Hand-over note: visit to a contract packer of small reagent bottles

**What they need.** An automatic bottle labelling and welding cell with a six-axis loading arm, to replace hand labelling at their plants. Six cells a year. Each bottle (plastic, 30 mm across, 32 mm high) gets a label on its flat top, which is then welded down. Every bottle is inspected, and bad ones must not reach the good stream.

**Targets**
- 7 bottles a minute, two shifts, in a dry packing hall.
- At least 800 N on the bottle during the weld.
- An empty label roll or a failed welder must not stop the line. Rolls (76 mm core, 24 mm web) are changed from the front walkway without opening the guard.
- The arm carries 5 kg at its wrist, tool included. Flange to ISO 9409-1-31.5-4-M5, because they swap tools.
- The base covers at most 3.4 x 1.2 m of floor. Ceiling pipes hang at 2.7 m, and the floor takes 2 tonnes. Loose items may stand beside the base.
- Operator controls adjustable over 350 mm in height, by hand.
- Guard openings to ISO 13857. Doors stay locked until motion stops.

**Fits into**
- Bottles arrive from the left on two lanes 340 mm apart, chain surface 867 mm above the floor.
- They leave to the right, 285 mm in front of the cell, at 822 mm. The next machine starts 1.45 m past its right end.
- Their chain is 63 mm slat chain.
- Supply: 400 V three-phase on a 16 A outlet, air at 6 bar.

**Service and price.** Their own fitters repair everything, so they want drawings and spares for the whole cell, the arm's mechanics included. It's a premium machine: stoppages cost them more than the purchase.

**Our side.** We build special machines. Six a year pays for no moulds or dies, and our tumbler deburrs only small plates.

---

## What a bottle goes through

Pick, place, label, weld, inspect, reject or unload. Seven a minute leaves 8.6 s a bottle. The hard load is the weld: a 50 mm air cylinder, regulated to 5.5 bar, pushes 0.55 × 1,963 mm² = 1,080 N before friction, so I size the structure for that.

## Main choices

| Question | Chosen | Alternative, and why it loses |
|---|---|---|
| Carrying bottles past the stations | Straight over-and-under link chain, 88 nests at 56 mm | Rotary table: loading, two labellers, two welders, two cameras, two rejects and unloading would crowd one ring under 1.2 m across, half of it far from the walkway |
| Where the label rolls sit | Outside the guard, web through 10 mm slots | Inside: every roll change opens a door and stops the cell |
| Weld | Ultrasonic, 30 kHz | Heated punch: needs dwell and stays hot beside the labels |
| Arm housings | Cored sand castings | Welded boxes: many seams round bores that must stay true |
| Guard | Slotted 40 mm aluminium profile | Welded steel: needs paint, and can't be shifted when a conveyor moves |

## Two of each, an odd number of pitches apart

Two labellers and two welders share the work. Each pair is 19 pitches (1,064 mm) apart. Because 19 is odd, both fire on the same alternate beat, and each bottle is treated once. If a labeller or welder drops out, the intact labeller-welder pair works every beat. A camera and a reject slide follow each welder.

## Taking the weld force

The chain's cam followers shouldn't carry the whole press force. Tool steel anvils on the spine lie 0.1 mm under the links, so a link that gives under the horn settles on steel. How the load divides is to be tested. The spine is a 127 × 152.4 mm box with a 12.7 mm wall. Between feet 846 mm apart it sags under 0.01 mm at 1,080 N.

The head hangs 170 mm in front of a solid 57.15 mm steel post. The moment is 1,080 × 0.17 = 184 N m, which stresses the post to 10 MPa. Over the 404 mm between foot and lower clamp, it lets the horn lift about 0.12 mm. The aluminium horn is 85 mm long, close to the half wave at 30 kHz (5,050 m/s ÷ 60,000 = 84 mm).

## An arm that reaches the first nest

The links are 300 mm and 329 mm (320 along, 75 up), so the wrist reaches 629 mm from the shoulder. With the gripper hanging to the front of the wrist, the first nest needs 614 mm at lifting height. Bolted straight to the deck, the arm would need 666 mm in that pose. A 120 mm riser brings the nest within reach.

Static torque at full stretch, with the 5 kg centred 100 mm below the flange and 70 mm aside. Link masses are estimates.

| Axis | Needed, N m | Reducer and motor, rated / peak |
|---|---|---|
| J1 | acceleration only | 110 / 178 |
| J2 | 40 load + 51 links = 91 | 110 / 178 |
| J3 | 25 + 13 = 38 | 42 / 96 |
| J4 | about 10 | 42 / 96 |
| J5 | about 10 | 12 / 30 |
| J6 | 3.4 | 7 / 23 |

J2's motor gives 2 N m × 80 × 0.7 = 112 N m. Its 2 N m brake holds 160 N m through the gear. J3 has the least to spare. J4 to J6 reach top speed at their motors' 6,000 rpm limit.

J1 to J4 and J6 use hollow strain wave cartridges, which can be built and tested on the bench. J1 and J2 share one size, J3 and J4 another, which keeps spares few. J2, J3 and J5 are supported on both sides: the reducer's crossed roller bearing on one, a hollow trunnion in a thin ball bearing on the other. The harness runs through the bores and trunnions, and under the side covers between them. From forearm to tool, a hose hangs outside in a bow.

## A web that turns a corner

The web leaves the roll on edge, passes the guard, and turns upward round a 45° bar. A roller lays it flat for the peel plate. The liner returns the same way to a nip pressed with 60 N (80 N spring, levers 30 and 40 mm). Fixed bars add friction, so web tension needs a trial.

## Controls at the right height

A parallelogram keeps the panel upright. Its 488 mm links swing 25° each way, which gives 412 mm of height. With the links level, the gas spring's 500 N acts at 92 mm and balances 94 N at the outer pivot. A second, stainless-cased screen stands on a pedestal at the right.

## Materials and processes at six a year

| Family | Material | Process and what it asks |
|---|---|---|
| Base frame | S235 tube 50.8 × 6.35 | Sawn, MIG-welded; the wall takes threads |
| Deck | S235 plate, 25.4 | Plasma-cut, drilled; stations screw into it anywhere |
| Guard and doors | 6063-T6 profile | Sawn, end-tapped; equal lengths drilled alike |
| Panes | Polycarbonate, 6 | Cut flat, held in the slots |
| Arm housings | A356 | Sand-cast, machined; 1.5° draft, 2 mm stock, walls about 6 mm |
| Arm covers, feed screw | PA12 | Powder-printed; no mould |
| Motor cans, hubs | 6061-T6 | Turned |
| Rotor and index shafts | C45 | Turned |
| Nests | 6061-T6 | Milled, anodised |
| Panel box; monitor case | DC01; stainless 304 | Laser-cut, bent |

Bought: reducers, motors, brakes, encoders, the arm's controller, index chain, slat chains, cylinders, ultrasonic sets, cameras and safety devices.

## Building and servicing it

Weld the base, fit control plates, deck and peel plates, then the indexer as datum. Stations, riser and guard posts follow, then infeeds, arm, outfeed and applicators. Panes, doors, roof and operator panel close the cell. Wiring comes before the base panels. Those come off with quarter-turn clips. Leads cross under the deck and leave through its seven rimmed ports, or through glands in the control plates.

## Check against the brief

| Target | Verdict |
|---|---|
| 7 bottles a minute | Planned beat 6.8 s, or 8.8 a minute; to be tested. Life on two shifts isn't shown: it must be worked out for reducers, chains and bearings before release |
| 800 N weld | Met: 1,080 N, about 900 N after friction |
| One labeller or welder out | Layout allows it; rate to be tested |
| Every bottle inspected, bad ones kept out | A camera and a reject slide after each welder; detection to be tested |
| Roll change from the walkway | Met by splicing outside; a web broken inside still needs a door |
| 5 kg at the wrist | Not shown yet: J3 needs 38 of its 42 N m, on estimated masses. Weigh the links and redo the sum; if it falls short, J3 needs a larger drive. Acceleration to be tested. The supplied fingers hold only about 3 kg |
| ISO flange | Met: four M5 on a 31.5 mm circle, 40 mm spigot |
| Base 3.4 × 1.2 m | Met: 3.03 × 1.03 m over the feet |
| 2.7 m ceiling | Met: 2.38 m at the signal tower |
| 2 tonnes | Estimated 1.6 t; to be weighed |
| 350 mm panel height | Travel met: 412 mm. For moving it by hand, the panel must be weighed against the spring's 94 N |
| Lanes and outfeed | Sizes met: lanes 340 mm apart at 867 mm; outfeed 285 mm in front at 822 mm, with 63 mm chain; the outfeed ends 1.44 m past the base. Hand-over open: the level chain stops 57 mm short of the next machine, too far for a 30 mm bottle. A transfer plate must be added and agreed with the buyer |
| 16 A outlet | Met: 6 kVA ÷ (1.73 × 400) = 8.7 A |
| Guard openings | The 34 × 37 mm bottle opening needs 200 mm to a hazard. Outfeed: about 250 mm, met. Rear infeed: relies on the arm's safety-rated limits, to be tested. Front infeed: missed, as the feed screw starts about 150 mm inside, 50 mm too near. At its motor's peak it can push with up to 2π × 1.5 N m ÷ 0.058 m = 162 N, which the risk assessment must judge. The 34 × 37 mm passage must therefore begin 60 mm further out, in a clear hood over the infeed chain: 150 + 60 = 210 mm to the screw. The hood's shape and its fastening to the pane have yet to be worked out. The model below still lacks it, and no cell may be released without it. The driven label nips stand outside the guard, uncovered; they need finger guards, which aren't drawn either |
| Locked doors | Open: eight guard locks are drawn, but how the safety controller senses that drives and cylinders stand still must be settled |
| Spares and drawings | The pieces we make are modelled, the arm's included; their drawings and the spares list must still be issued. The arm's reducers, motors and controller are bought spares |
| Price | Not costed; building our own arm is the expensive choice |

Trade-offs I accept: the arm has 15 mm of reach left over the first nest. The first rewind arm and the panel must be swung aside before the doors behind them open. The roof and other large sheets are deburred by hand.

design.py (build123d, millimetres) builds the pieces and their assembly, and ends with product, the parts list, where each made piece names the folder of its shop programs. Its other words: bodies: what moves as one, the first standing still; joins: how the copies of a body hold; joints: a tree, each at 0 in the pose drawn; stops: copies that meet at the end of a range; loops: pins that close a linkage; couples: gears, screws, belts and cables; springs: their two ends; cables: drawn only; order: each copy with the way it comes from, and how far; show: about six seconds of the product at work; beside: lies by the product; yearly: how many are made in a year; spec: the ratings, loads, sizes and flows of such a product; drives: what moves each axis; tools: tool points with their payload; tolerances: datums, sizes and fits that matter, by piece. Part 1 of 8:

FILE: design.py
"""In-line bottle labelling and welding cell with a six-axis loading arm.

x runs along the front from the left end, y backward from the front face, z up from the floor.
The file has five parts: sizes, modelling helpers, pieces, the layout in order of assembly, and the product.
A screw in the layout marks its holes in every piece that it passes; fixing_holes() cuts them.
"""
import math
from collections import defaultdict, namedtuple
from contextlib import contextmanager
from functools import cache
from types import SimpleNamespace as Sizes

from build123d import *


# ==================== Sizes ====================
# ---- Fasteners: ISO 261 pitches, ISO 273 holes, heads as (diameter, height, key)
PITCH = {2: 0.4, 2.5: 0.45, 3: 0.5, 4: 0.7, 5: 0.8, 6: 1, 8: 1.25, 10: 1.5, 12: 1.75, 16: 2, 20: 1.5}  # M20 x 1.5: cable glands, EN 60423
TAP_DRILL = {2: 1.6, 2.5: 2.05, 3: 2.5, 4: 3.3, 5: 4.2, 6: 5, 8: 6.8, 10: 8.5, 12: 10.2, 16: 14, 20: 18.5}
CLEARANCE = {2: 2.4, 2.5: 2.9, 3: 3.4, 4: 4.5, 5: 5.5, 6: 6.6, 8: 9, 10: 11, 12: 13.5}
COUNTERBORE = {2: 4.4, 2.5: 5.5, 3: 6, 4: 8, 5: 10, 6: 11, 8: 15, 10: 18, 12: 20}
CAP_HEAD = {2: (3.8, 2, 1.5), 2.5: (4.5, 2.5, 2), 3: (5.5, 3, 2.5), 4: (7, 4, 3), 5: (8.5, 5, 4), 6: (10, 6, 5), 8: (13, 8, 6), 10: (16, 10, 8), 12: (18, 12, 10)}
BUTTON_HEAD = {3: (5.7, 1.65, 2), 4: (7.6, 2.2, 2.5), 5: (9.5, 2.75, 3), 6: (10.5, 3.3, 4), 8: (14, 4.4, 5)}
NUT = {8: (13, 6.8)}  # ISO 4032: flats and height
FINE, G1_8 = {12: 1, 16: 1.5}, (9.73, 0.907)  # pitches of a sensor barrel (IEC 60947-5-2) and a piston rod (ISO 15552); pipe thread, ISO 228
PRESS = 0.008  # interference of bearing rings (k5, M7); in the arm and the indexer each ring also stands against a shoulder
BOND = 0.025  # play of a journal or dowel that is slid in with retaining compound, where a press would load a bearing

# ---- Base
CELL_L, CELL_D = 3000, 1000
TUBE, TUBE_WALL = 50.8, 6.35
LEG_X = (TUBE / 2, 960, CELL_L - 960, CELL_L - TUBE / 2)
LEG_Y = (TUBE / 2, CELL_D - TUBE / 2)
LEG_Z, LOW_RAIL_Z, FRAME_Z = 62, 135, 545
FOOT_D, FOOT_PLATE_T = 80, 19.05
PAD_T, PAD_W, PAD_L = 19.05, 38.1, 380
PAD_X = (10, 925, 1310, 1915, 2610)
DECK_T, DECK_EDGE = 25.4, 45
DECK_Z, SILL_Z = FRAME_Z + DECK_T, FRAME_Z + PAD_T
BEARER_X = (360, CELL_L - 360)
DECK_PORTS = ((90, 110), (700, 250), (1850, 250), (1130, 840), (2194, 840), (2560, 840), (680, 760))
DECK_PORT_D = 60
PANEL_T, PANEL_GAP, PANEL_LIP = 1.52, 3, 16
PANEL_H = FRAME_Z - LOW_RAIL_Z - 2 * TUBE - 2 * PANEL_GAP
LATCH_IN, LATCH_DOWN, LATCH_D = 135, 28, 26
KEEPER_T = 3.04

# ---- Guard: 40 x 40 profile with slot 8; heights count from the underside of the sill
PROFILE, SLOT_W, SLOT_DEPTH, SLOT_LIP, SLOT_ROOM, CORE_D = 40, 8, 11, 4.5, 20, 6.8  # the stock light profile of the 40 series
CORNER_WALL, SLOT_BEVEL, HAMMER_NUT = 2, 2.4, (15, 4.5, 3)  # the nut's length, thickness and neck
GUARD_H, DOOR_GAP, LOCK_GAP = 1360, 2, 5
DOOR_LOCK_IN, DOOR_LOCK_L = 140, 90  # from the lock stile, behind the head rail
PANE_T, PANE_IN = 6, 5
ROOF_T, ROOF_HOLE, ROOF_SCREW_X = 3.04, 7, (110, 820, 1380, 1780, 2290, 2890)
CENTRE_X, LOCK_POST_X, EXIT_POST_X = 1495, 2100, 2605
HATCH_X, HATCH_H, DOOR_SPLIT_X = (505, 1050), 458, CENTRE_X / 2
REAR_POST_X, REAR_PROP_X, REAR_RAIL_Z, LOADING_RAIL_Z = (760, 1500, 2240), (1007, 1993), 225, 420
SIDE_POST_Y, PROP_L = 670, REAR_RAIL_Z - 1.5 * PROFILE
HINGE_L, HINGE_W, HINGE_T, HINGE_OUT, HINGE_IN = 100, 32, 5, 8, 155
HANDLE_L, HANDLE_OUT, HANDLE_ROOM, HANDLE_Z = 150, 36, 26, 685
TUNNEL_L, TUNNEL_Z, TIE_IN = 375, (708, 1136), 16  # the ties stand in, so that their screws pass those of the rails
TUNNEL_Y = (SIDE_POST_Y + PROFILE - TUNNEL_L, SIDE_POST_Y)
PANE_BLOCK_Z, PANE_BLOCK, STEP_GAP = (700, 1200), 28, 5
NOTCH_GAP, FILLER_LAP = 5, 28  # round a conveyor; what stays open is the bottle's 34 x 37, for which ISO 13857 asks 200 to the nearest hazard
BED_NOTCH, REEL_NOTCH, LEAD_NOTCH = (-259, 70, 93), (76, 115, 126), (-100, 51)  # edge from the reel's axis, lower and upper level
WEB_SLOTS, WEB_SLOT_W = ((-231, 122), (-183, 180), (-150.6, 153)), 10  # for the stepper's lead, the liner and the web

# ---- Six-axis arm. In its links x is the pitch axis, y points forward and z up; side outlines are discs (y, z, radius)
ARM_AT = (225, 255, 690)
SHOULDER_OUT, SHOULDER_UP, UPPER_ARM_L, ELBOW_UP, FOREARM_L, FLANGE_OUT = 75, 330, 300, 75, 320, 80
POSE = {"J1": 7, "J2": 0, "J3": -6, "J4": 0, "J5": -84, "J6": 0}
J3_RATED = (-158, 230)
RANGE = {"J1": (-170, 170), "J2": (-60, 140), "J3": (-80, 190), "J4": (-190, 190), "J5": (-120, 120), "J6": (-360, 360)}  # of the hinges; the controller keeps the arm off the guard and the infeeds
assert RANGE["J3"][0] - RANGE["J2"][1] <= J3_RATED[0] and J3_RATED[1] <= RANGE["J3"][1] - RANGE["J2"][0]
SPEED = {"J1": 350, "J2": 350, "J3": 400, "J4": 450, "J5": 450, "J6": 720}
CAST_WALL, STOCK, DRAFT, LINK_GAP, COVER_WALL, CORE_PRINT = 6, 2, 1.5, 2, 2.5, 25
ARM_FOOT, ARM_FOOT_T, ARM_BOLTS, BASE_W, BASE_D, BASE_H, PLUG_Z = 190, 14, 160, 136, 146, 150, 52
RISER_TUBE, RISER_T = 152.4, 15.88
DRUM_D, TURRET_HALF, TURRET_COVER, TURRET_LEAN = 136, 88, 24, 31
DRUM_FLARE, DRUM_STEP = (0, 0, 0, 5, 13, 17, 18, 18, 18, 18), 12  # the drum widens into the cross beam: what it gains a side at each step up
CROSS_TOP, CROSS_FALL, CROSS_BACK, CROSS_ROOF, CROSS_EDGE = 227, 20, -54, 10, 9  # the beam's top lies this high on J1 and falls toward the front
LID_D, LID_T, LID_PCD, LID_OPENING = 102, 3.04, 93, 74
FEED_PAD = (50, 14)  # the floor thickens toward the casting's riser
TURRET_SIDE = ((CROSS_BACK + 22, 196, 22), (50, 200, 26), (SHOULDER_OUT, SHOULDER_UP, 64), (CROSS_BACK + 40, 240, 40))
TURRET_PORT, TURRET_SCREWS = (-16, 205), ((-32, 242), (48, 194), (-2, 290))
UPPER_HALF, UPPER_COVER, UPPER_BULGE, FORK_Z, UPPER_PORT = 75, 25, 5, 162, (0, 122)
UPPER_BOSS = ((-71, 63, -23), (0, 0, 71), (71, 63, -23))  # the shoulder's barrel, and the waist over it
UPPER_SIDE = (*UPPER_BOSS, (0, UPPER_ARM_L, 62))
UPPER_COVER_SIDE = ((-23, 106, 27), (23, 106, 27), (0, UPPER_ARM_L, 62))
UPPER_SCREWS = ((-27, 112), (27, 112), (-36, 222), (36, 222))
ELBOW_HALF, ELBOW_FRONT, J4_FACE, ELBOW_BACK, ELBOW_R = 56, 123, 128, 160, 56
ELBOW_SIDE = ((0, 0, ELBOW_R), (113, 29, 12), (113, 119, 12), (2, 111, 20))
ELBOW_COVER_SIDE, ELBOW_COVER_HALF, ELBOW_BULGE = ((-10, -22, 16), (0, 108, 15), (-34, 107, 16), (-76, 56, 13), (-60, -27, 15)), 55, 4
ELBOW_HATCH, ELBOW_SCREW_X, ELBOW_SCREW_UP, ELBOW_SCREW_TURN = 52, 38, 30, 195  # two of the cover's screws go into the hatch's face, two into the barrel
HOSE_OUTLET, SPOUT = (3.7, 174, 40), (0, 20, 7)
FOREARM_HALF, FOREARM_COVER, NECK_D, NECK_BORE, NECK_END, FORK_Y, J5_MOTOR_Y, FOREARM_PORT_Y = 50, 23, 86, 70, 150, 254, 221, 188
FOREARM_SIDE = ((208, 0, 43), (FOREARM_L, 0, 45))
FOREARM_SCREWS = ((271, -29), (271, 29))
WRIST_HALF, WRIST_FRONT = 39, 45
WRIST_SIDE = ((-22, -16, 23), (37, -29, 10), (37, 29, 10), (-22, 16, 23))
# Drive cartridges: hollow strain wave unit, frameless servo, brake and encoder in a can; z = 0 is the reducer's seat
# rated: the motor's torque through the gear at 70% or less, within the gear's permitted mean torque; peak: the gear's repeated peak
CAN_FLANGE, CAN_WALL, PILOT, HUB_WEB = 4, 2, 2.5, 10
LARGE = Sizes(name="Large", size=25, ratio=80, rated=110, peak=178, od=115, flange=9, pcd=102, count=12, screw=4, body=90, depth=27.5, out_z=21, in_z=33.5, bore=29, shaft=35,
              out_d=76, out_pcd=57, out_count=12, out_screw=4, in_d=42, in_pcd=35.5, stator=85, stack=19, winding=5.5, gap_d=64, rotor_bore=51, torque=2, watts=600,
              bearing=(25, 37, 7), bearing_no=6805, tail_bore=20.5, brake_d=76, brake_l=16, brake_nm=2, grams=(1428, 420, 200, 460, 170, 330))
MEDIUM = Sizes(name="Medium", size=20, ratio=80, rated=42, peak=96, od=95, flange=8, pcd=84, count=12, screw=3, body=74, depth=25.5, out_z=19, in_z=31.5, bore=21, shaft=26,
               out_d=62, out_pcd=46, out_count=8, out_screw=4, in_d=34, in_pcd=27.5, stator=70, stack=10, winding=5, gap_d=51, rotor_bore=40, torque=0.75, watts=200,
               bearing=(20, 32, 7), bearing_no=6804, tail_bore=16, brake_d=62, brake_l=14, brake_nm=1, grams=(938, 276, 120, 200, 65, 190))
SMALL = Sizes(name="Small", size=14, ratio=50, rated=7, peak=23, od=74, flange=7, pcd=64, count=8, screw=3, body=54, depth=26, out_z=19, in_z=32.5, bore=14, shaft=18,
              out_d=53, out_pcd=47, out_count=8, out_screw=3, in_d=27, in_pcd=20.5, stator=50, stack=8, winding=4, gap_d=37, rotor_bore=30, torque=0.25, watts=80,
              bearing=(12, 21, 5), bearing_no=6801, tail_bore=8, brake_d=46, brake_l=13, brake_nm=0.3, grams=(483, 142, 74, 75, 22, 95))
FLAT = Sizes(**{**vars(SMALL), "name": "Flat", "ratio": 80, "rated": 12, "peak": 30, "flange": 6, "depth": 2, "out_d": 45, "out_pcd": 32})
for unit in (LARGE, MEDIUM, SMALL):
    unit.can, unit.stack_z = unit.body + 2 * CAN_WALL, -unit.in_z - 4 - unit.stack
    unit.wall_z = unit.stack_z - unit.winding - 2
    unit.end_z = unit.wall_z - unit.bearing[2] - 2
    unit.brake_z, unit.brake_pcd, unit.lead_r = unit.end_z - unit.brake_l, unit.brake_d - 8, unit.stator / 2 - 6
ENCODER_H = 9
SHOULDER = Sizes(unit=LARGE, half=UPPER_HALF, seat=TURRET_HALF, spigot=82, flange=106, pcd=94, screw=5, bearing=(70, 90, 10))
ELBOW = Sizes(unit=MEDIUM, half=ELBOW_HALF, seat=67, spigot=74, flange=94, pcd=84, screw=4, bearing=(70, 90, 10))
WRIST = Sizes(half=WRIST_HALF, seat=FOREARM_HALF, spigot=54, flange=72, pcd=64, screw=3, bearing=(40, 52, 7))
HUB_FLANGE, PULLEY_D, PULLEY_X, BELT_W = 6, 18.6, 59, 6
HUB_DOWEL, HUB_DOWEL_BED, FOOT_DOWEL, J5_TRAVEL = 5, 5.2, 8, 2
STOP_BOLT, J1_STOP_TURN = (13.5, 16), 48  # a bolt on the base and one on the turret end the swing of J1
J1_SLEEVE, J4_SLEEVE = (19.05, 0.9, 126), (14.287, 0.8, 116)  # diameter, wall and length
TOOL_PCD, TOOL_SPIGOT, TOOL_BORE, TOOL_STEP = 31.5, 40, 20, 7  # ISO 9409-1-31.5-4-M5
TOOL_PLATE_D, TOOL_PLATE_T, TOOL_RECESS, CARRIER_PLATE_T, TOOL_OUT, TOOL_PILLAR_X, TOOL_PILLAR_L = 76, 8, 2, 9.53, 100, (62, 102), 68
GRIPPER_H, GRIPPER_HOLES, JAW_H, JAW_X, JAW_STROKE, FINGER_L, FINGER_PAD = 42, (60, 27), 16, 14, 6, 48, 5.5
TOOL_VALVE, TOOL_VALVE_AT, TOOL_SENSOR_X = (46, 16, 34), (78, 16), 112
GRIPPER_Z = TOOL_PLATE_T + TOOL_PILLAR_L + CARRIER_PLATE_T

# ---- Indexer: an over-and-under chain with one nest a link; it moves on by one link a beat
INDEX_X, INDEX_Y, INDEX_Z, LINK_PITCH, LINK_SPANS, POCKETS = 692, 540, 704.5, 56, 38, 12
INDEX_L, INDEX_TURN = LINK_PITCH * LINK_SPANS, 360 // POCKETS
PIN_H, LINK_T, LINK_W, FOLLOWER_D = LINK_PITCH / 2 / math.tan(math.pi / POCKETS), 20, 70, 18.4
NEST_L, NEST_W, NEST_T, NEST_DEPTH, NEST_PINS, BOTTLE_D, BOTTLE_H = 50, 96, 12, 8, 56, 30, 32
SPINE_W, SPINE_H, SPINE_WALL, SPINE_R, SPINE_END = 127, 152.4, 12.7, 14, 114
RAIL_W, RAIL_H, RAIL_Y, SHOE_H = 15.875, 19.05, 43.2, 6
ANVIL_L, ANVIL_W, ANVIL_H, ANVIL_RAMP = 90, 50, 18.15, (15, 1.5)  # ground to pass 0.1 under the links
RETURN_Y, RETURN_T, RETURN_L, RETURN_RAMP = 56, 12.7, 950, (60, 5)
RETURN_H = round(INDEX_Z - PIN_H - FOLLOWER_D / 2 - DECK_Z, 1)
INDEX_TAKE_UP, JACK_BLOCK, JACK_GAP, INDEX_MOTOR_HOLES = 8, (19.05, 70), 8, 92
CHEEK_T, CHEEK_L, SPROCKET_D, SPROCKET_T, INDEX_BEARING = 19.05, 220, 212, 12.7, (25, 52, 15)
INDEX_FOOT, INDEX_FOOT_X, CHAIN_GUARD_X = (50.8, 101.6, 6.35, 80), (308, 924, 1770), (368, 1368)
BOTTLE_TOP = round(INDEX_Z + PIN_H + LINK_T / 2 + NEST_T - NEST_DEPTH + BOTTLE_H, 1)
# ---- Stations: of each pair, one labels or welds the odd bottles and one the even
STATION_STEP = 19 * LINK_PITCH
PLACER_X, COLUMN_X, CAMERA_X, REJECT_X, UNLOAD_X, CHECK_X = 916, 1140, 1252, (1364, 2484), 2708, 1700
STAND_L, STAND_T, STAND_W, CAP_W = 101.6, 12.7, 38.1, 50.8
CHECK_DIP = 20  # the nest sensor's beam meets a bottle 10 under its top
STAND_KEY, STAND_TRAVEL = 17.5, 8  # a dowel in the post's slot keeps it from turning; the foot's slots set the reach
SLIDER_T, SLIDER_TRAVEL, PLACER_SLIDER, BAR_SLIDER = 9.53, 12, (76.2, 130), (38.1, 118)
SLIDE, TAMP, SLIDE_STROKE, UNLOAD_STROKE, TAMP_STROKE, GUIDE_EXTRA, YOKE_T = (60, 34), (44, 24), 120, 240, 15, 45, 12
PAD_H, PLACER_Z, NECK_REACH, NECK_T = 12, 800, 75, 15.88
PAD_SQUEEZE, WELD_SPARE = 1.5, 3  # stroke that is left when the pad or the horn meets the bottle
TAMP_Z = BOTTLE_TOP - PAD_SQUEEZE + TAMP_STROKE + PAD_H + YOKE_T + 1
BIN_W, BIN_L, BIN_H, BIN_TILT, BIN_Z, SHELF_T = 128, 190, 125, 14, 676, 1.9
TAMP_L, YOKE_SCREWS = 40, (-8, 8)  # the compact cylinder presses a label on, or lifts a bottle 5 clear of its nest
STAND_TOP = PEEL_Z = BOTTLE_TOP - PAD_SQUEEZE + TAMP_STROKE - 4
CAMERA_Z, CAMERA_REACH, CAMERA_H = DECK_Z + STAND_T + TUNNEL_L - 2 * PROFILE, 130, 150
PICKER_Z = CAMERA_Z + STAND_T + SLIDE[1] / 2
BRIDGE_X, BRIDGE_Y, BRIDGE_H, BRIDGE_T, BRIDGE_POST = 2755, (262, 740), 50.8, 9.53, (2738, 700)  # the unloader's two rails, between the centres of their round ends
SEAT_BAR, SEAT_L, SEAT_SCREWS, BRIDGE_ANGLE = (19.05, 38.1), 96, (-38, 38), (44.45, 44.45, 6.35, 44)
RODLESS_END, RODLESS_H, CARRIAGE_L = 55, 38, 50
END_GUARD_X, END_GUARD_Z, END_GUARD_HALF, END_GUARD_RELIEF = (28, 64, 139), (-96, 142), SPINE_W / 2 + CHEEK_T, 1  # from the drive shaft: where front and rear wall begin, and their end
VACUUM_FILTER = (42, 26, 32)
PEEL_EDGE, PEEL_POST, PEEL_T, FORK_X = 82, (-96, -36), 3.04, 36
# ---- Welding columns
COLUMN_W, COLUMN_Z, COLUMN_H, COLUMN_FRONT, COLUMN_BACK, COLUMN_PLATE, COLUMN_SKIN = 146, 931, 492, 58, 70, 19.05, 1.52
POST_D, POST_Y, POST_TOP, CLAMP_T, CLAMP_SLIT, CLAMP_Z, COLUMN_STROKE = 57.15, 170, 1632, 25.4, 3, (1000, 1340), 75
HORN_L, BOOSTER_L, CONVERTER_L, RAM_Z, RAM_L, RAM_T, GUIDE_H, PRESS_L = 85, 80, 90, 1035, 190, 12.7, 24, 150
COLUMN_SEAM = 432
COLLAR_GAP, COLLAR_JACK = 6, (-22, -52)
UP_VALVE, DOWN_VALVE = (42, -25), (60, 0)
HORN_Z = BOTTLE_TOP + COLUMN_STROKE - WELD_SPARE
ROD_END = RAM_Z + RAM_L - COLUMN_Z - COLUMN_H + COLUMN_PLATE
# ---- Label applicators, measured from the reel's axis
REEL_X, REEL_Y, REEL_Z, REEL_D, REEL_CORE, REEL_TOP = (824, 1972), -115, 686, 300, 76, 808
BED_Z, BED_T, BED_POSTS = 650, 12.7, ((-230, 200), (-125, 200), (-170, 415))
FEED_AT, NIP_AT, IDLER_AT, STEPPER_AT, SWING_AT, REWIND_AT, GAP_SENSOR_AT = (-176, 22), (-176, 51.7), (-140, -105), (-246, 52), (-215, -75), (-405, 0), (-322, 82)
FEED_D, NIP_D, IDLER_D, ROLLER_H, PIN_D = 32, 28, 24, 89, 12  # the spring's 60 N press the feed roller 0.3 into the nip roller
GUIDE_POST_AT, GUIDE_POST_TOP, HEAD_TURN, CONDUIT, CONDUIT_L, CONDUIT_Z = (-198, 442), BED_Z + PROP_L, -22, (15.875, 1.6), 245, 842
REWIND_SWING, FEED_BEARING, HOOD_PORT = 145, SMALL.bearing, (15, 30)
SPINDLE_D, SPINDLE_SPIGOT, SPINDLE_H, PULLEY_DROP, STEPPER_TRAVEL = 30, 26, 60, 15, 8
NIP_ARM, ARM_PIVOT_L, NIP_OPEN, NIP_SPRING_AT, SPRING_BLOCK = (40, 11, 50), 20, 6, 30, (25.4, 31.75, 19.05)  # arm: reach, half width and thumb lever
NIP_SPRING = Sizes(wire=1.6, outer=12, coils=8, free=37, fitted=26)  # 80 N
BRAKE_SPRING = Sizes(wire=1.6, outer=17, coils=5, free=47, fitted=24)  # 80 N, which brakes the reel with 0.33 N m
BRAKE_SEAT, REEL_SENSOR_R = ROLLER_H - 0.8, 115
PLUNGER_L, PLUNGER_BALL, PLUNGER_STROKE, PLUNGER_PUSH, ROLL_BORE = 16, 4.5, 1.5, 0.9, 76.2  # the core pushes three balls in, to 54 N each; they hold 1.8 N m at a friction of 0.3
# The web runs level and on edge to a bar at 45 degrees, which turns it upward; a roller lays it flat. The liner comes back the same way, above it
WEB_W, WEB_Z, LINER_Z, WEB_Y, WEB_OFF, GROOVE_D = 24, REEL_Z + 15, REEL_Z + 42, INDEX_Y - SLIDE_STROKE - REEL_Y, 0.6, 20
TURN_BAR_D, TURN_BAR_L, TURN_FACE = 12, 110, (502, BED_Z)
TURN_R = TURN_BAR_D / 2 + WEB_OFF
TURN_CREEP, WEB_X = math.pi * TURN_R / math.sqrt(2), IDLER_AT[0] - GROOVE_D / 2 - WEB_OFF
TURN_BARS = ((WEB_X - TURN_R, WEB_Z), (WEB_X + 10, LINER_Z))
TOP_ROLLERS = [(x + side * TURN_R + GROOVE_D / 2 + WEB_OFF, z) for (x, _), side, z in zip(TURN_BARS, (-1, 1), (PEEL_Z + PEEL_T - GROOVE_D / 2, PEEL_Z - 30))]
BED_END, BRACKET_X = WEB_Y - (WEB_Z - BED_Z) - BED_T, (-238, -194)
FEED_JOURNAL, FEED_SEAT = FEED_BEARING[0] + PRESS, FEED_BEARING[1] - PRESS
HOOD, SWING_T, REWIND_D, REWIND_TOP, FEED_PULLEYS = (88.9, 101.6, 3.175, 222), 9.53, 200, 858, (18.3, 37.4)

# ---- Chain conveyors: z is the top of the beam; x0 and x1 are the axes of the end wheels
CHAIN_W, CHAIN_T, CHAIN_PITCH, CHAIN_TEETH, END_T = 63, 5, 25.4, 8, 6.35
KEEL_W, KEEL_H, TAB_W, TAB_T, TOOTH_ROOM, BARREL_D = 30, 9, 40, 3.3, 14, 9  # the link under each slat
CHAIN_PIN_H, CHAIN_PIN_R = [CHAIN_PITCH / 2 / f(math.pi / CHAIN_TEETH) for f in (math.tan, math.sin)]
CHAIN_TAKE_UP, SPROCKET_KEY = 14, (6, 32, 3.5)  # the idler's travel takes up more than one link of chain; key DIN 6885: width, length and depth in the shaft
INFEED_Z = 862
FRONT_INFEED = Sizes(name="Front infeed", spans=62, x1=470, y=540, z=INFEED_Z, posts=(70, 270), brackets=((-945, -735, -178), (-945, -440, 60)))
REAR_INFEED = Sizes(name="Rear infeed", spans=55, x1=400, y=880, z=INFEED_Z, posts=(135, 245), brackets=((-660, 240), (-660, 190)))
OUTFEED = Sizes(x=UNLOAD_X, y0=380, y=-285, spans=90, z=817, radius=150, legs=(3018, 4215), stop=4100)
for lane in (FRONT_INFEED, REAR_INFEED):
    lane.x0 = lane.x1 - lane.spans * CHAIN_PITCH
OUTFEED.x1 = round(OUTFEED.x + OUTFEED.spans * CHAIN_PITCH - (OUTFEED.y0 - OUTFEED.y) + (2 - math.pi / 2) * OUTFEED.radius, 1)
STARTER, STARTER_Z, STARTER_LUG, STARTER_GLAND = (56, 260, 150), 450, 12, (45, 18, 16)
BEAM_W, BEAM_H, BEAM_SLOT, BEAM_WALL, WHEEL_ROOM = 65, 64, 6, 9, 40
TRACK_W, LIP_T, SLIDE_RAIL_T, BEAM_ROOM = 35, 2.5, 2, 20.4  # the chain's track in the top and the bottom of the beam
END_SCREWS, GUIDE_Y, GUIDE_Z, GUIDE_RAIL = (65, 115), 20, 26, (6.35, 15.875)
SLIDE_RAIL_L = {"Long slide rail": 1493, "Short slide rail": 438}  # each with 1 to grow
GUIDE_L = {"Long guide rail": 1380, "Guide rail": 1255, "Short guide rail": 490}  # the next machine's rails take over at the outfeed's far end
CARRIER_X, CARRIER_L, CARRIER_H, CARRIER_T, CARRIER_UP = (-646, -163), 453, 101.6, 12.7, 17
STOP_Z, STOP_T, STOP_SCREWS = 10, 12, ((-12, 85), (28, 85))
FLOOR_FOOT, FLOOR_FOOT_H, DRIVE_STAND_AT, DRIVE_STAND_TOP, DRIVE_STAND_W = 190, 110, (-857, 1085), 474, 76.2
PYRAMID, PYRAMID_H, PYRAMID_TOP, PYRAMID_RIM, PYRAMID_WALL = (180, 210), 72, 89, 5, 5
SCROLL_D, SCROLL_ROOT, SCROLL_PITCH, SCROLL_HALF_TURNS, SCROLL_AT = 70, 36, 58, 9, (168, 570, 916)
SCROLL_L, SCROLL_LEAD_IN, SCROLL_GAP, SCROLL_BEAM_Y = SCROLL_PITCH * SCROLL_HALF_TURNS / 2, 90, 3, 50  # the flight rises from the root over the lead-in
SCROLL_MOTOR_D, SCROLL_MOTOR_L, SCROLL_MOTOR_PCD, SCROLL_JOURNAL_IN = 32, 75, 25, 36
RED_GUIDE, RED_GUIDE_X, RED_GUIDE_SCREWS = (31.75, 25.4), (152, 432), (170, 220, 270)
SCROLL_FOOT, SCROLL_END = SCROLL_AT[2] - STAND_TOP - STAND_T, SCROLL_GAP + STAND_T

# ---- Swing arm, operator panel and signal tower
PIVOT_D, PIVOT_BORE, JOURNAL_D, BRACKET_W, BRACKET_T = 69.85, 54, 50, 139.7, 9.53
LEAD_OUT_Z, SOCKET_Z, KNUCKLE_Z, KNUCKLE_TOP, BRACKET_TOP = (1830, 1810), 1896, 2010, 2136, 2024
BOOM_L, BOOM_TURN, BOOM_FALL, BOOM_H, BOOM_W, BOOM_T = 592, 209, 62, 126, 50, 3.04
PIN_OUT, PIN_IN, EAR_T, EAR_REACH, UPPER_LINK_H, BOOM_PLAY, BOOM_BUSH, BOOM_PIN = 54, 15, 4.76, 88, 80, 0.3, (8, 14, 20), 60
PIN_SPAN, BOOM_LINK, BOOM_RISE = BOOM_H - 2 * PIN_IN, math.hypot(BOOM_L - 2 * PIN_OUT, BOOM_FALL), -math.degrees(math.atan2(BOOM_FALL, BOOM_L - 2 * PIN_OUT))
BUFFER_AT, STRUT_AT = (75, -42), 330  # pins in the upper link, from its inner pivot
BOOM_LIFT, BOOM_SWING, STOP_TONGUE, RETAINER_T = 25, 120, (24, 12), 9.53
LOWER_LINK_H = PIN_IN + round(PIN_SPAN * math.cos(math.radians(BOOM_LIFT)) + BUFFER_AT[1] - BOOM_BUSH[1] / 2, 1)  # its edges meet the buffer at both ends of the lift
LOWER_LINK_W, EAR_Y = BOOM_W - 2 * (BOOM_T + BOOM_PLAY), BOOM_W / 2 + BOOM_PLAY
STRUT = Sizes(length=385, stroke=150, rod=8, tube=18, body=192, eye=16, thick=10, end=20)
HMI_W, HMI_H, HMI_D, HMI_TOP, HMI_TURN, HMI_T = 365, 315, 150, 1722, 11, 1.52
HMI_SCREEN, HMI_SCREEN_AT, BUTTON_X, BUTTON_DOWN, BUTTON_HOLE = (235, 172), (8, -112), (-122, -62, -2, 58, 122), 262, 22.5
GRIP_D, GRIP_W, GRIP_DROP, GRIP_R, GRIP_FLANGE = 22.225, 300, 89, 45, (48, 3.04)
LEGEND_W, LEGEND_UP, LEGEND_T = 30, 27, 1.5
TOWER_X, TOWER_Z, TOWER_D, TOWER_TIER = 1458, 2171, 58, 58
# ---- Pedestal monitor
PEDESTAL_AT, PEDESTAL_TURN, PEDESTAL_W, PEDESTAL_Z, PEDESTAL_TOP, STAR_REACH = (3415, 115), 4, 88.9, 150, 860, 335
MONITOR_AT, MONITOR_W, MONITOR_H, MONITOR_D, MONITOR_FACET, MONITOR_T = (0, -72, 1005), 595, 460, 70, 58, 1.52
MONITOR_SCREEN, MONITOR_TILT, MONITOR_TURN, MONITOR_FLOOR = (385, 278), 5, 8, 4.76
MONITOR_BEZEL, DRAIN_AT = (417, 302), (235, 14)
# ---- The arm's controller and its stand
CABINET_X, CABINET_Y, CABINET_Z, CABINET_W, CABINET_D, CABINET_H = -250, 590, 187, 430, 320, 364
RACK_TUBE, RACK_WALL, RACK_Z, RACK_W, RACK_FRONT = 31.75, 5, 126, 414, -165
# ---- Controls in the base
PLATE_W = [math.floor(b - a - TUBE - 3) for a, b in zip(LEG_X, LEG_X[1:])]  # each closes the floor of its bay
PLATE_Z, PLATE_T, PLATE_D, PLATE_X = LOW_RAIL_Z + TUBE, 7.94, 944, [(a + b) / 2 for a, b in zip(LEG_X, LEG_X[1:])]
DIN_RAIL_L, BOARD_L, BOARD_W, BOARD_T, BOARD_UP, BOARD_AT = 700, 120, 80, 1.6, 10, (1750, 520)
BOARD_INLET, BOARD_INPUTS, BOARD_OUTPUTS = (-40.5, BOARD_W / 2 - 7), (7 - BOARD_L / 2, 0), (BOARD_L / 2 - 7, 0)

# ---- Wiring: the leads cross under the deck, and leave through its ports or through glands in the plates
TRUNK_Z, DECK_RUN_Z, DROP_X, COIL_AT, COIL_R = 450, DECK_Z + 28, (128, CELL_L - 128), (2935, 230), 105
SWITCH_Z, MAIN_SWITCH, STOP_STATION = 690, (100, 130, 85), (68, 68, 53)  # outside the guard
PLUG_AT, GROMMET_D, SLEEVE_D, GLAND_D = (2700, 1150, 33), 16, 10, 20


# ==================== Modelling helpers ====================
EX, EY, EZ = Vector(1, 0, 0), Vector(0, 1, 0), Vector(0, 0, 1)
ORIGIN = (0, 0, 0)
CUT = Mode.SUBTRACT
STANDING = (Align.CENTER, Align.CENTER, Align.MIN)


def axes(at=ORIGIN, z=EZ, x=None):
    """A place with its own z, and x if that matters."""
    z = Vector(z).normalized()
    if x is None:
        x = EY if abs(z.X) > 0.9 else EX
    x = Vector(x)
    return Plane(Vector(at), x_dir=x - z * x.dot(z), z_dir=z).location


def polar(radius, degrees):
    return radius * math.cos(math.radians(degrees)), radius * math.sin(math.radians(degrees))


def ring_of(count, diameter, z, start=0):
    return [(*polar(diameter / 2, start + 360 * k / count), z) for k in range(count)]


def corners(width, depth, z, x=0, y=0):
    return [(x + i * width / 2, y + j * depth / 2, z) for i in (-1, 1) for j in (-1, 1)]


def outline(*points):
    """A face through corners (u, v) or (u, v, radius)."""
    stops = []
    for before, here, after in zip(points[-1:] + points[:-1], points, points[1:] + points[:1]):
        p = Vector(here[:2])
        if len(here) < 3 or not here[2]:
            stops.append((p, None, p))
            continue
        a, b = (Vector(before[:2]) - p).normalized(), (Vector(after[:2]) - p).normalized()
        half = math.acos(a.dot(b)) / 2
        leg = here[2] / math.tan(half)
        stops.append((p + a * leg, p + (a + b).normalized() * (here[2] / math.sin(half) - here[2]), p + b * leg))
    return closed(stops)


def wrap(*discs, inset=0):
    """The face inside a string drawn anticlockwise round discs (u, v, radius); a negative radius presses in from outside."""
    discs = [(Vector(u, v), r - inset) for u, v, r in discs]
    normals = [math.degrees(math.atan2((q - p).Y, (q - p).X) - math.acos((r - s) / (q - p).length)) for (p, r), (q, s) in zip(discs, discs[1:] + discs[:1])]
    stops = []
    for (p, r), start, end in zip(discs, normals[-1:] + normals[:-1], normals):
        turn = (end - start) % 360 if r > 0 else -((start - end) % 360)
        stops.append(tuple(p + Vector(polar(r, start + turn * f)) for f in (0, 0.5, 1)))
    return closed(stops)


def closed(stops):
    with BuildSketch() as sketch:
        with BuildLine():
            for (start, middle, end), (following, _, _) in zip(stops, stops[1:] + stops[:1]):
                if middle is not None:
                    ThreePointArc(start, middle, end)
                if (following - end).length > 1e-6:
                    Line(end, following)
        make_face()
    return sketch.face()


def rectangle(u0, u1, v0, v1, r=0):
    return outline((u0, v0, r), (u1, v0, r), (u1, v1, r), (u0, v1, r))


def obround(width, travel):
    return wrap((-travel / 2, 0, width / 2), (travel / 2, 0, width / 2))


def across(axis, level):
    """The sketch plane square to an axis: (y, z) for x, (x, z) for y, (x, y) for z."""
    return {"x": Plane.YZ.offset(level), "y": Plane.XZ.offset(-level), "z": Plane.XY.offset(level)}[axis]


def prism(face, axis, start, end, mode=Mode.ADD):
    way = {"x": EX, "y": EY, "z": EZ}[axis]
    extrude(across(axis, min(start, end)) * face, abs(end - start), dir=way, mode=mode)


def block(x0, x1, y0, y1, z0, z1, mode=Mode.ADD):
    with Locations(((x0 + x1) / 2, (y0 + y1) / 2, (z0 + z1) / 2)):
        Box(abs(x1 - x0), abs(y1 - y0), abs(z1 - z0), mode=mode)


def slab(width, depth, z0, z1, r=0, mode=Mode.ADD):
    prism(rectangle(-width / 2, width / 2, -depth / 2, depth / 2, r), "z", z0, z1, mode)


def rod(d, at, way, length, mode=Mode.ADD):
    with Locations(axes(at, way)):
        Cylinder(d / 2, length, align=STANDING, mode=mode)


def disc(d, z0, z1, bore=0, mode=Mode.ADD):
    with BuildSketch() as sketch:
        Circle(d / 2)
        if bore:
            Circle(bore / 2, mode=CUT)
    prism(sketch.face(), "z", z0, z1, mode)


def turned(*points, at=Location(), mode=Mode.ADD):
    """Revolves a half section of corners (diameter, z) or (diameter, z, chamfer); a negative chamfer is a radius."""
    section = []
    for before, here, after in zip(points[-1:] + points[:-1], points, points[1:] + points[:1]):
        p, edge = Vector(here[0] / 2, here[1]), here[2] if len(here) > 2 else 0
        if edge > 0:
            section += [tuple(p + (Vector(q[0] / 2, q[1]) - p).normalized() * edge)[:2] for q in (before, after)]
        else:
            section.append((p.X, p.Y, -edge))
    revolve(at * (Plane.XZ * outline(*section)), Axis.Z.located(at), mode=mode)


def box_tube(width, depth, wall, length):
    slab(width, depth, 0, length, 1.5 * wall)
    slab(width - 2 * wall, depth - 2 * wall, 0, length, 0.5 * wall, CUT)


def folded(points, thickness, radius):
    """The section of a bent sheet: the points follow one face, and the metal lies to their left."""
    line = [Vector(p) for p in points]
    ways = [(b - a).normalized() for a, b in zip(line, line[1:])]
    near, far = [], []
    for p, a, b in zip(line, ways[:1] + ways, ways + ways[-1:]):
        q, turn = p + EZ.cross(a + b) * (thickness / (1 + a.dot(b))), a.cross(b).Z
        radii = (0, 0) if abs(turn) < 1e-9 else (radius + thickness, radius) if turn > 0 else (radius, radius + thickness)
        near.append((p.X, p.Y, radii[0]))
        far.append((q.X, q.Y, radii[1]))
    return outline(*near, *far[::-1])


def hexagon(flats, z0, z1, mode=Mode.ADD):
    prism(outline(*[polar(flats / math.sqrt(3), 60 * k) for k in range(6)]), "z", z0, z1, mode)


def cap_screw(d, length):
    head, high, key = CAP_HEAD[d]
    turned((0, -length), (d, -length, PITCH[d] / 2), (d, 0), (head, 0), (head, high, high / 10), (0, high))
    hexagon(key, 0.45 * high, high, CUT)


def button_screw(d, length):
    head, high, key = BUTTON_HEAD[d]
    turned((0, -length), (d, -length, PITCH[d] / 2), (d, 0), (head, 0), (head, 0.25 * high), (1.35 * key, high), (0, high))
    hexagon(key, 0.35 * high, high, CUT)


def set_screw(d, length):
    turned((0, -length), (d, -length, 0.12 * d), (d, 0), (0, 0))
    hexagon(d / 2, -0.4 * length, 0, CUT)


def nut(d):
    hexagon(NUT[d][0], 0, NUT[d][1])


def shoulder_screw(length):
    """ISO 7379, shoulder 12, M10."""
    turned((0, -12), (10, -12, 0.7), (10, 0), (PIN_D, 0), (PIN_D, length), (18, length), (18, length + 9, 1), (0, length + 9))
    hexagon(6, length + 4, length + 9, CUT)


def inner_ring(bore, outside, width):
    disc(bore + 0.32 * (outside - bore), 0, width, bore)


def outer_ring(bore, outside, width):
    inside = bore + 0.32 * (outside - bore) + 0.1
    turned((inside, 0), (outside, 0, 0.3), (outside, width, 0.3), (inside, width))


def fixing_holes(piece):
    """Cuts the clearance holes, slots, counterbores and tapped holes that the layout marks in this piece."""
    cutters = []
    for hole in HOLES[piece]:
        place = axes(hole.at, hole.way)
        if hole.slot is not None:
            cutters.append(axes(hole.at, hole.way, hole.slot) * Solid.extrude(obround(hole.d, hole.slot.length), EZ * hole.depth))
            continue
        cutters.append(place * (tapped_hole(hole.d, hole.depth) if hole.drilled and "folder" in PIECES[piece] else Solid.make_cylinder(hole.d / 2, hole.depth)))
    add(cutters, mode=CUT)


@cache
def tapped_hole(d, depth):
    """A blind thread, with two pitches of drilled hole and the drill's point under it."""
    drill, bottom = TAP_DRILL[d], depth + 2 * PITCH[d]
    with BuildPart() as hole:
        turned((0, 0), (d, 0), (d, depth), (drill, depth), (drill, bottom), (0, bottom + 0.3 * drill))
    return hole.part.solid()


# ==================== Pieces ====================
def base_panel(width):
    """A cover with its upper and lower edges folded in; x runs along it from its middle."""
    prism(folded([(PANEL_LIP, PANEL_H), (0, PANEL_H), (0, 0), (PANEL_LIP, 0)], PANEL_T, 2), "x", -width / 2, width / 2)
    for x in (LATCH_IN - width / 2, width / 2 - LATCH_IN):
        prism(rectangle(x - 4.5, x + 4.5, PANEL_H - LATCH_DOWN - 10, PANEL_H - LATCH_DOWN + 10, 2), "y", 0, PANEL_T, CUT)


def make_leg():
    with BuildPart() as part:
        box_tube(TUBE, TUBE, TUBE_WALL, FRAME_Z - LEG_Z)
    return part.part


def make_outer_rail():
    with BuildPart() as part:
        box_tube(TUBE, TUBE, TUBE_WALL, LENGTH["Outer rail"])
        fixing_holes("Outer rail")
    return part.part


def make_middle_rail():
    with BuildPart() as part:
        box_tube(TUBE, TUBE, TUBE_WALL, LENGTH["Middle rail"])
        fixing_holes("Middle rail")
    return part.part


def make_cross_member():
    with BuildPart() as part:
        box_tube(TUBE, TUBE, TUBE_WALL, LENGTH["Cross member"])
        fixing_holes("Cross member")
    return part.part


def make_foot_plate():
    with BuildPart() as part:
        slab(TUBE, TUBE, -FOOT_PLATE_T, 0)
        fixing_holes("Foot plate")
    return part.part


def make_guard_pad():
    with BuildPart() as part:
        block(0, PAD_L, -PAD_W / 2, PAD_W / 2, 0, PAD_T)
        fixing_holes("Guard pad")
    return part.part


def make_latch_keeper():
    with BuildPart() as part:
        prism(outline((-20, -20, 5), (20, -20, 5), (20, LATCH_DOWN + PANEL_GAP), (-20, LATCH_DOWN + PANEL_GAP)), "y", 0, KEEPER_T)
        prism(rectangle(-4.5, 4.5, -10, 10, 2), "y", 0, KEEPER_T, CUT)
    return part.part


def make_levelling_foot():
    with BuildPart() as part:
        turned((0, 0), (FOOT_D, 0), (FOOT_D, 10, 2), (30, 18), (24, 26), (16, 26), (16, 110, 1), (0, 110))
        hexagon(24, LEG_Z - FOOT_PLATE_T - 8, LEG_Z - FOOT_PLATE_T)
    return part.part


def make_outer_bay_panel():
    with BuildPart() as part:
        base_panel(LENGTH["Outer bay panel"])
    return part.part


def make_middle_bay_panel():
    with BuildPart() as part:
        base_panel(LENGTH["Middle bay panel"])
    return part.part


def make_end_panel():
    with BuildPart() as part:
        base_panel(LENGTH["End panel"])
    return part.part


def make_panel_latch():
    with BuildPart() as part:
        grip = PANEL_LIP + KEEPER_T
        turned((0, -grip), (8.6, -grip), (8.6, 0), (LATCH_D, 0), (LATCH_D, 6, -4), (0, 6))
        slab(18, 8.6, -grip - 4, -grip, 2)
        slab(14, 2, 3.5, 6, mode=CUT)
    return part.part


def make_deck():
    with BuildPart() as part:
        prism(rectangle(DECK_EDGE, CELL_L - DECK_EDGE, DECK_EDGE, CELL_D - DECK_EDGE, 10), "z", 0, DECK_T)
        with Locations(*DECK_PORTS):
            Cylinder(DECK_PORT_D / 2, DECK_T, align=STANDING, mode=CUT)
        fixing_holes("Deck")
    return part.part


@cache
def profile_section():
    half, floor, quarters = PROFILE / 2, PROFILE / 2 - SLOT_DEPTH, ((1, 0), (0, 1), (-1, 0), (0, -1))
    flank = [(SLOT_W / 2, half), (SLOT_W / 2, half - SLOT_LIP), (SLOT_ROOM / 2, half - SLOT_LIP), (SLOT_ROOM / 2, floor + SLOT_BEVEL), (SLOT_ROOM / 2 - SLOT_BEVEL, floor)]
    side = [(half, half, 4), *[(u, v, 0) for u, v in flank], *[(-u, v, 0) for u, v in flank[::-1]]]
    near, far = SLOT_ROOM / 2 + CORNER_WALL, half - CORNER_WALL
    chamber = [(near, near, 0), (far, near, 0), (far, far, 2), (near, far, 0)]
    rim = outline(*[(u * c - v * s, u * s + v * c, r) for c, s in quarters for u, v, r in side])
    return Face(rim.outer_wire(), [outline(*[(u * c - v * s, u * s + v * c, r) for u, v, r in chamber]).outer_wire() for c, s in quarters])


def slot_profile(length):
    prism(profile_section(), "z", 0, length)
    disc(CORE_D, 0, length, mode=CUT)


def hinge_leaf(side):
    """Half of a hinge whose pin is the z axis; the fixed leaf has the knuckles at both ends, and the stop."""
    block(side * 8, side * HINGE_W, HINGE_OUT - HINGE_T, HINGE_OUT, -HINGE_L / 2, HINGE_L / 2)
    for z0, z1 in ((-HINGE_L / 2, -25), (25, HINGE_L / 2)) if side < 0 else ((-24.9, 24.9),):
        block(0, side * 9, HINGE_OUT - HINGE_T, HINGE_OUT - 1.5, z0, z1)
        disc(14, z0, z1)
    if side < 0:
        disc(8, -25, 25)
        disc(14, HINGE_L / 2, HINGE_L / 2 + 9)
        block(-4, HINGE_OUT, -18, -3, HINGE_L / 2 + 1, HINGE_L / 2 + 9)
    else:
        disc(8.1, -25, 25, mode=CUT)


def make_long_rail():
    with BuildPart() as part:
        slot_profile(LENGTH["Long rail"])
        fixing_holes("Long rail")
    return part.part


def make_corner_post():
    with BuildPart() as part:
        slot_profile(LENGTH["Corner post"])
        fixing_holes("Corner post")
    return part.part


def make_wall_post():
    with BuildPart() as part:
        slot_profile(LENGTH["Wall post"])
        fixing_holes("Wall post")
    return part.part


def make_stub_post():
    with BuildPart() as part:
        slot_profile(LENGTH["Stub post"])
        fixing_holes("Stub post")
    return part.part


def make_side_rail():
    with BuildPart() as part:
        slot_profile(LENGTH["Side rail"])
        fixing_holes("Side rail")
    return part.part


def make_rear_post():
    with BuildPart() as part:
        slot_profile(LENGTH["Rear post"])
        fixing_holes("Rear post")
    return part.part


def make_stand_post():
    with BuildPart() as part:
        slot_profile(LENGTH["Stand post"])
        fixing_holes("Stand post")
    return part.part


def make_profile_545():
    with BuildPart() as part:
        slot_profile(LENGTH["Profile 545"])
        fixing_holes("Profile 545")
    return part.part


def make_loading_rail():
    with BuildPart() as part:
        slot_profile(LENGTH["Loading rail"])
        fixing_holes("Loading rail")
    return part.part


def make_tunnel_post():
    with BuildPart() as part:
        slot_profile(LENGTH["Tunnel post"])
        fixing_holes("Tunnel post")
    return part.part


def make_profile_295():
    with BuildPart() as part:
        slot_profile(LENGTH["Profile 295"])
        fixing_holes("Profile 295")
    return part.part


def make_tall_door_stile():
    with BuildPart() as part:
        slot_profile(LENGTH["Tall door stile"])
        fixing_holes("Tall door stile")
    return part.part


def make_profile_623():
    with BuildPart() as part:
        slot_profile(LENGTH["Profile 623"])
        fixing_holes("Profile 623")
    return part.part


def make_profile_458():
    with BuildPart() as part:
        slot_profile(LENGTH["Profile 458"])
        fixing_holes("Profile 458")
    return part.part


def make_profile_205():
    with BuildPart() as part:
        slot_profile(LENGTH["Profile 205"])
        fixing_holes("Profile 205")
    return part.part


def make_profile_318():
    with BuildPart() as part:
        slot_profile(LENGTH["Profile 318"])
        fixing_holes("Profile 318")
    return part.part


def make_profile_265():
    with BuildPart() as part:
        slot_profile(LENGTH["Profile 265"])
        fixing_holes("Profile 265")
    return part.part


def make_short_door_stile():
    with BuildPart() as part:
        slot_profile(LENGTH["Short door stile"])
        fixing_holes("Short door stile")
    return part.part


def make_profile_378():
    with BuildPart() as part:
        slot_profile(LENGTH["Profile 378"])
        fixing_holes("Profile 378")
    return part.part


def make_rear_door_stile():
    with BuildPart() as part:
        slot_profile(LENGTH["Rear door stile"])
        fixing_holes("Rear door stile")
    return part.part


def make_loading_door_stile():
    with BuildPart() as part:
        slot_profile(LENGTH["Loading door stile"])
        fixing_holes("Loading door stile")
    return part.part


def make_profile_613():
    with BuildPart() as part:
        slot_profile(LENGTH["Profile 613"])
        fixing_holes("Profile 613")
    return part.part


def make_rear_kick_pane():
    with BuildPart() as part:
        prism(outline(*PANE["Rear kick pane"]), "z", -PANE_T / 2, PANE_T / 2)
    return part.part

def make_hatch_pane():
    with BuildPart() as part:
        prism(outline(*PANE["Hatch pane"]), "z", -PANE_T / 2, PANE_T / 2)
    return part.part


def make_waist_pane():
    with BuildPart() as part:
        prism(outline(*PANE["Waist pane"]), "z", -PANE_T / 2, PANE_T / 2)
    return part.part


def make_loading_pane():
    with BuildPart() as part:
        prism(outline(*PANE["Loading pane"]), "z", -PANE_T / 2, PANE_T / 2)
    return part.part


def make_exit_pane():
    with BuildPart() as part:
        prism(outline(*PANE["Exit pane"]), "z", -PANE_T / 2, PANE_T / 2)
        fixing_holes("Exit pane")
    return part.part


def make_left_front_pane():
    with BuildPart() as part:
        prism(outline(*PANE["Left front pane"]), "z", -PANE_T / 2, PANE_T / 2)
        fixing_holes("Left front pane")
    return part.part


def make_left_rear_pane():
    with BuildPart() as part:
        prism(outline(*PANE["Left rear pane"]), "z", -PANE_T / 2, PANE_T / 2)
        fixing_holes("Left rear pane")
    return part.part


def make_right_front_pane():
    with BuildPart() as part:
        prism(outline(*PANE["Right front pane"]), "z", -PANE_T / 2, PANE_T / 2)
        fixing_holes("Right front pane")
    return part.part


def make_right_rear_pane():
    with BuildPart() as part:
        prism(outline(*PANE["Right rear pane"]), "z", -PANE_T / 2, PANE_T / 2)
        fixing_holes("Right rear pane")
    return part.part


def make_tunnel_pane():
    with BuildPart() as part:
        prism(outline(*PANE["Tunnel pane"]), "z", -PANE_T / 2, PANE_T / 2)
    return part.part


def make_arm_door_pane():
    with BuildPart() as part:
        prism(outline(*PANE["Arm door pane"]), "z", -PANE_T / 2, PANE_T / 2)
    return part.part


def make_column_door_pane():
    with BuildPart() as part:
        prism(outline(*PANE["Column door pane"]), "z", -PANE_T / 2, PANE_T / 2)
    return part.part


def make_short_door_pane():
    with BuildPart() as part:
        prism(outline(*PANE["Short door pane"]), "z", -PANE_T / 2, PANE_T / 2)
    return part.part


def make_tall_door_pane():
    with BuildPart() as part:
        prism(outline(*PANE["Tall door pane"]), "z", -PANE_T / 2, PANE_T / 2)
    return part.part


def make_rear_door_pane():
    with BuildPart() as part:
        prism(outline(*PANE["Rear door pane"]), "z", -PANE_T / 2, PANE_T / 2)
    return part.part


def make_loading_door_pane():
    with BuildPart() as part:
        prism(outline(*PANE["Loading door pane"]), "z", -PANE_T / 2, PANE_T / 2)
    return part.part


def make_infeed_filler():
    with BuildPart() as part:
        prism(outline(*PANE["Infeed filler"]), "z", -PANE_T / 2, PANE_T / 2)
        fixing_holes("Infeed filler")
    return part.part


def make_outfeed_filler():
    with BuildPart() as part:
        prism(outline(*PANE["Outfeed filler"]), "z", -PANE_T / 2, PANE_T / 2)
        fixing_holes("Outfeed filler")
    return part.part


def make_reel_filler():
    with BuildPart() as part:
        prism(outline(*PANE["Reel filler"]), "z", -PANE_T / 2, PANE_T / 2)
    return part.part


def make_glazing_clip():
    with BuildPart() as part:
        slab(300, SLOT_W, -1, PANE_IN)
        slab(300, PANE_T, 0, PANE_IN, mode=CUT)
    return part.part


def make_roof():
    with BuildPart() as part:
        prism(rectangle(0, CELL_L - 4, 0, CELL_D, 3), "z", 0, ROOF_T)
        fixing_holes("Roof")
    return part.part


def make_tunnel_lid():
    with BuildPart() as part:
        prism(rectangle(-TUNNEL_L, -1, TUNNEL_Y[0] - PROFILE / 2, TUNNEL_Y[1] + PROFILE / 2, 3), "z", 0, PANE_T)
        fixing_holes("Tunnel lid")
    return part.part


def make_corner_gusset():
    with BuildPart() as part:
        prism(outline((0, 0), (40, 0), (40, 5), (5, 40), (0, 40)), "z", -12, 12)
        block(5, 41, 5, 41, -9, 9, CUT)
        fixing_holes("Corner gusset")
    return part.part


def make_hinge_frame_leaf():
    with BuildPart() as part:
        hinge_leaf(-1)
        fixing_holes("Hinge frame leaf")
    return part.part


def make_hinge_door_leaf():
    with BuildPart() as part:
        hinge_leaf(1)
        fixing_holes("Hinge door leaf")
    return part.part


def make_door_handle():
    with BuildPart() as part:
        prism(outline((0, -HANDLE_L / 2), (-HANDLE_OUT, -HANDLE_L / 2, 16), (-HANDLE_OUT, HANDLE_L / 2, 16), (0, HANDLE_L / 2), (0, 48), (-HANDLE_ROOM, 48, 10), (-HANDLE_ROOM, -48, 10), (0, -48)), "x", -13, 13)
        fixing_holes("Door handle")
    return part.part


def make_door_switch():
    with BuildPart() as part:
        level = -PROFILE - DOOR_GAP
        prism(outline((0, 15), (0, -18), (9, -18), (9, level - 14), (36, level - 14, 3), (36, 15, 3)), "x", -DOOR_LOCK_L / 2, DOOR_LOCK_L / 2)
        block(-15, 15, 9, 32, level - 3.5, level + 3.5, CUT)
        for side in (-1, 1):
            block(side * 31, side * DOOR_LOCK_L / 2, 0, 9, level - 14, -18)
        fixing_holes("Door switch")
    return part.part


def make_door_actuator():
    with BuildPart() as part:
        prism(rectangle(-28, 28, -9, 9, 4), "y", 0, 5)
        prism(outline((-8, 5), (8, 5), (8, 29, 5), (-8, 29, 5)), "z", -1.5, 1.5)
        rod(8.5, (0, 20, -1.5), EZ, 3, CUT)
        fixing_holes("Door actuator")
    return part.part


def make_pane_block():
    with BuildPart() as part:
        slab(PANE_BLOCK, PANE_BLOCK, 0, 36, 4)
        fixing_holes("Pane block")
    return part.part


def make_profile_cap():
    with BuildPart() as part:
        slab(PROFILE, PROFILE, 0, 3, 4)
        disc(8.08, -10, 0)  # its ribs catch in the M8 thread
    return part.part


def pillow(side, half, edge, inset=0):
    """A side outline drawn out to both sides of the parting plane x = 0, with draft and rounded edges."""
    sections = [across("x", x) * wrap(*side, inset=inset + abs(x) * math.tan(math.radians(DRAFT))) for x in (-half, 0, half)]
    with BuildPart() as body:
        loft(sections, ruled=True)
        ends = body.faces().filter_by(Axis.X).sort_by(Axis.X)
        fillet(ends[0].edges() + ends[-1].edges(), edge)
    return body.part


def swell(side, half, edge, bulge, inset=0):
    """A pillow that is crowned across: its middle stands bulge proud of its sides."""
    with BuildPart() as body:
        loft([across("x", half * f) * wrap(*side, inset=inset + half * f * math.tan(math.radians(DRAFT)) + bulge * f * f) for f in (0, 0.5, 1)])
        fillet(body.faces().filter_by(Axis.X).sort_by(Axis.X)[-1].edges(), edge)
        mirror(about=Plane.YZ)
    return body.part


def crown(side, height, inset, below=0):
    """A smooth dome on an outline, rising along z."""
    rows = ((0, 0), (0.25, 0.15), (0.5, 0.7), (0.7, 2), (0.85, 4.4), (0.95, 8), (1, 13))
    with BuildPart() as body:
        loft([Plane.XY.offset(rise * (height + below) - below) * wrap(*side, inset=inset + lean) for rise, lean in rows])
    return body.part


def side_cover(side, height, bosses, inset=3.5, place=axes(ORIGIN, EX, EY)):
    with BuildPart() as room:
        add(crown(side, height - COVER_WALL, inset + COVER_WALL, 1))
        for u, v in bosses:
            rod(13, (u, v, -2), EZ, height + 2, CUT)
    add(place * crown(side, height, inset))
    add(place * room.part, mode=CUT)


def face_off(at, way):
    """Machines away what stands beyond a plane."""
    with Locations(axes(at, way)):
        Box(900, 900, 50, align=STANDING, mode=CUT)


def bore(d, floor, way, length=40, lead=0):
    """A machined bore from its floor outward; lead: where its mouth lies, if that is chamfered."""
    mouth = [(d, lead - 0.5), (d + 1, lead), (0, lead)] if lead else [(d, length), (0, length)]
    turned((0, 0), (d, 0), *mouth, at=axes(floor, way), mode=CUT)


def cartridge_seat(unit, face, way, stock=0):
    """The recess and the bore that take a drive cartridge whose output lies at face; with stock, their core."""
    seat = Vector(face) - way * (unit.out_z + CAN_FLANGE)
    mode = Mode.ADD if stock else CUT
    rod(unit.od + 2 - 2 * stock, seat + way * stock, way, unit.out_z + CAN_FLANGE + CORE_PRINT - stock, mode)
    rod(unit.can - 2 * stock, seat - way * 14, way, 15 + stock, mode)


def support_seat(pivot, stock=0):
    """The seat of the thin ball bearing opposite the drive; with stock, its core."""
    _, outside, width = pivot.bearing
    rod(outside - 5 - 2 * stock, (width + 4 - pivot.half, 0, 0), -EX, width + 4 + CORE_PRINT, Mode.ADD if stock else CUT)
    if not stock:
        bore(outside - PRESS, (width - pivot.half, 0, 0), -EX, lead=width)


def ear_bores(pivot, y, z):
    for way in (EX, -EX):
        bore(pivot.spigot, way * pivot.half + Vector(0, y, z), way, lead=pivot.seat - pivot.half)


def tapered(width, depth, radius, z0, z1, lean=DRAFT):
    less = 2 * abs(z1 - z0) * math.tan(math.radians(lean))
    loft([Plane.XY.offset(z) * rectangle((k - width) / 2, (width - k) / 2, (k - depth) / 2, (depth - k) / 2, radius - k / 2) for z, k in ((z0, 0), (z1, less))], ruled=True)


@cache
def arm_base_casting():
    """The skin with its stock, and the core."""
    with BuildPart() as skin:
        tapered(ARM_FOOT, ARM_FOOT, 14, -STOCK, ARM_FOOT_T)
        tapered(BASE_W, BASE_D, 24, 0, BASE_H + STOCK)
        fillet(skin.faces().filter_by(Axis.Z).sort_by(Axis.Z)[1].inner_wires()[0].edges(), 5)
    with BuildPart() as core:
        tapered(BASE_W - 14, BASE_D - 16, 18, -CORE_PRINT, BASE_H - 10)
        fillet(core.edges().group_by(Axis.Z)[-1], 4)
        disc(LARGE.can - 2 * STOCK, 0, BASE_H + CORE_PRINT)
    return skin.part, core.part


def cross_top(y, under=0):
    """The point (y, z) on the top of the turret's cross beam."""
    return y, CROSS_TOP - under - y * math.tan(math.radians(CROSS_FALL))
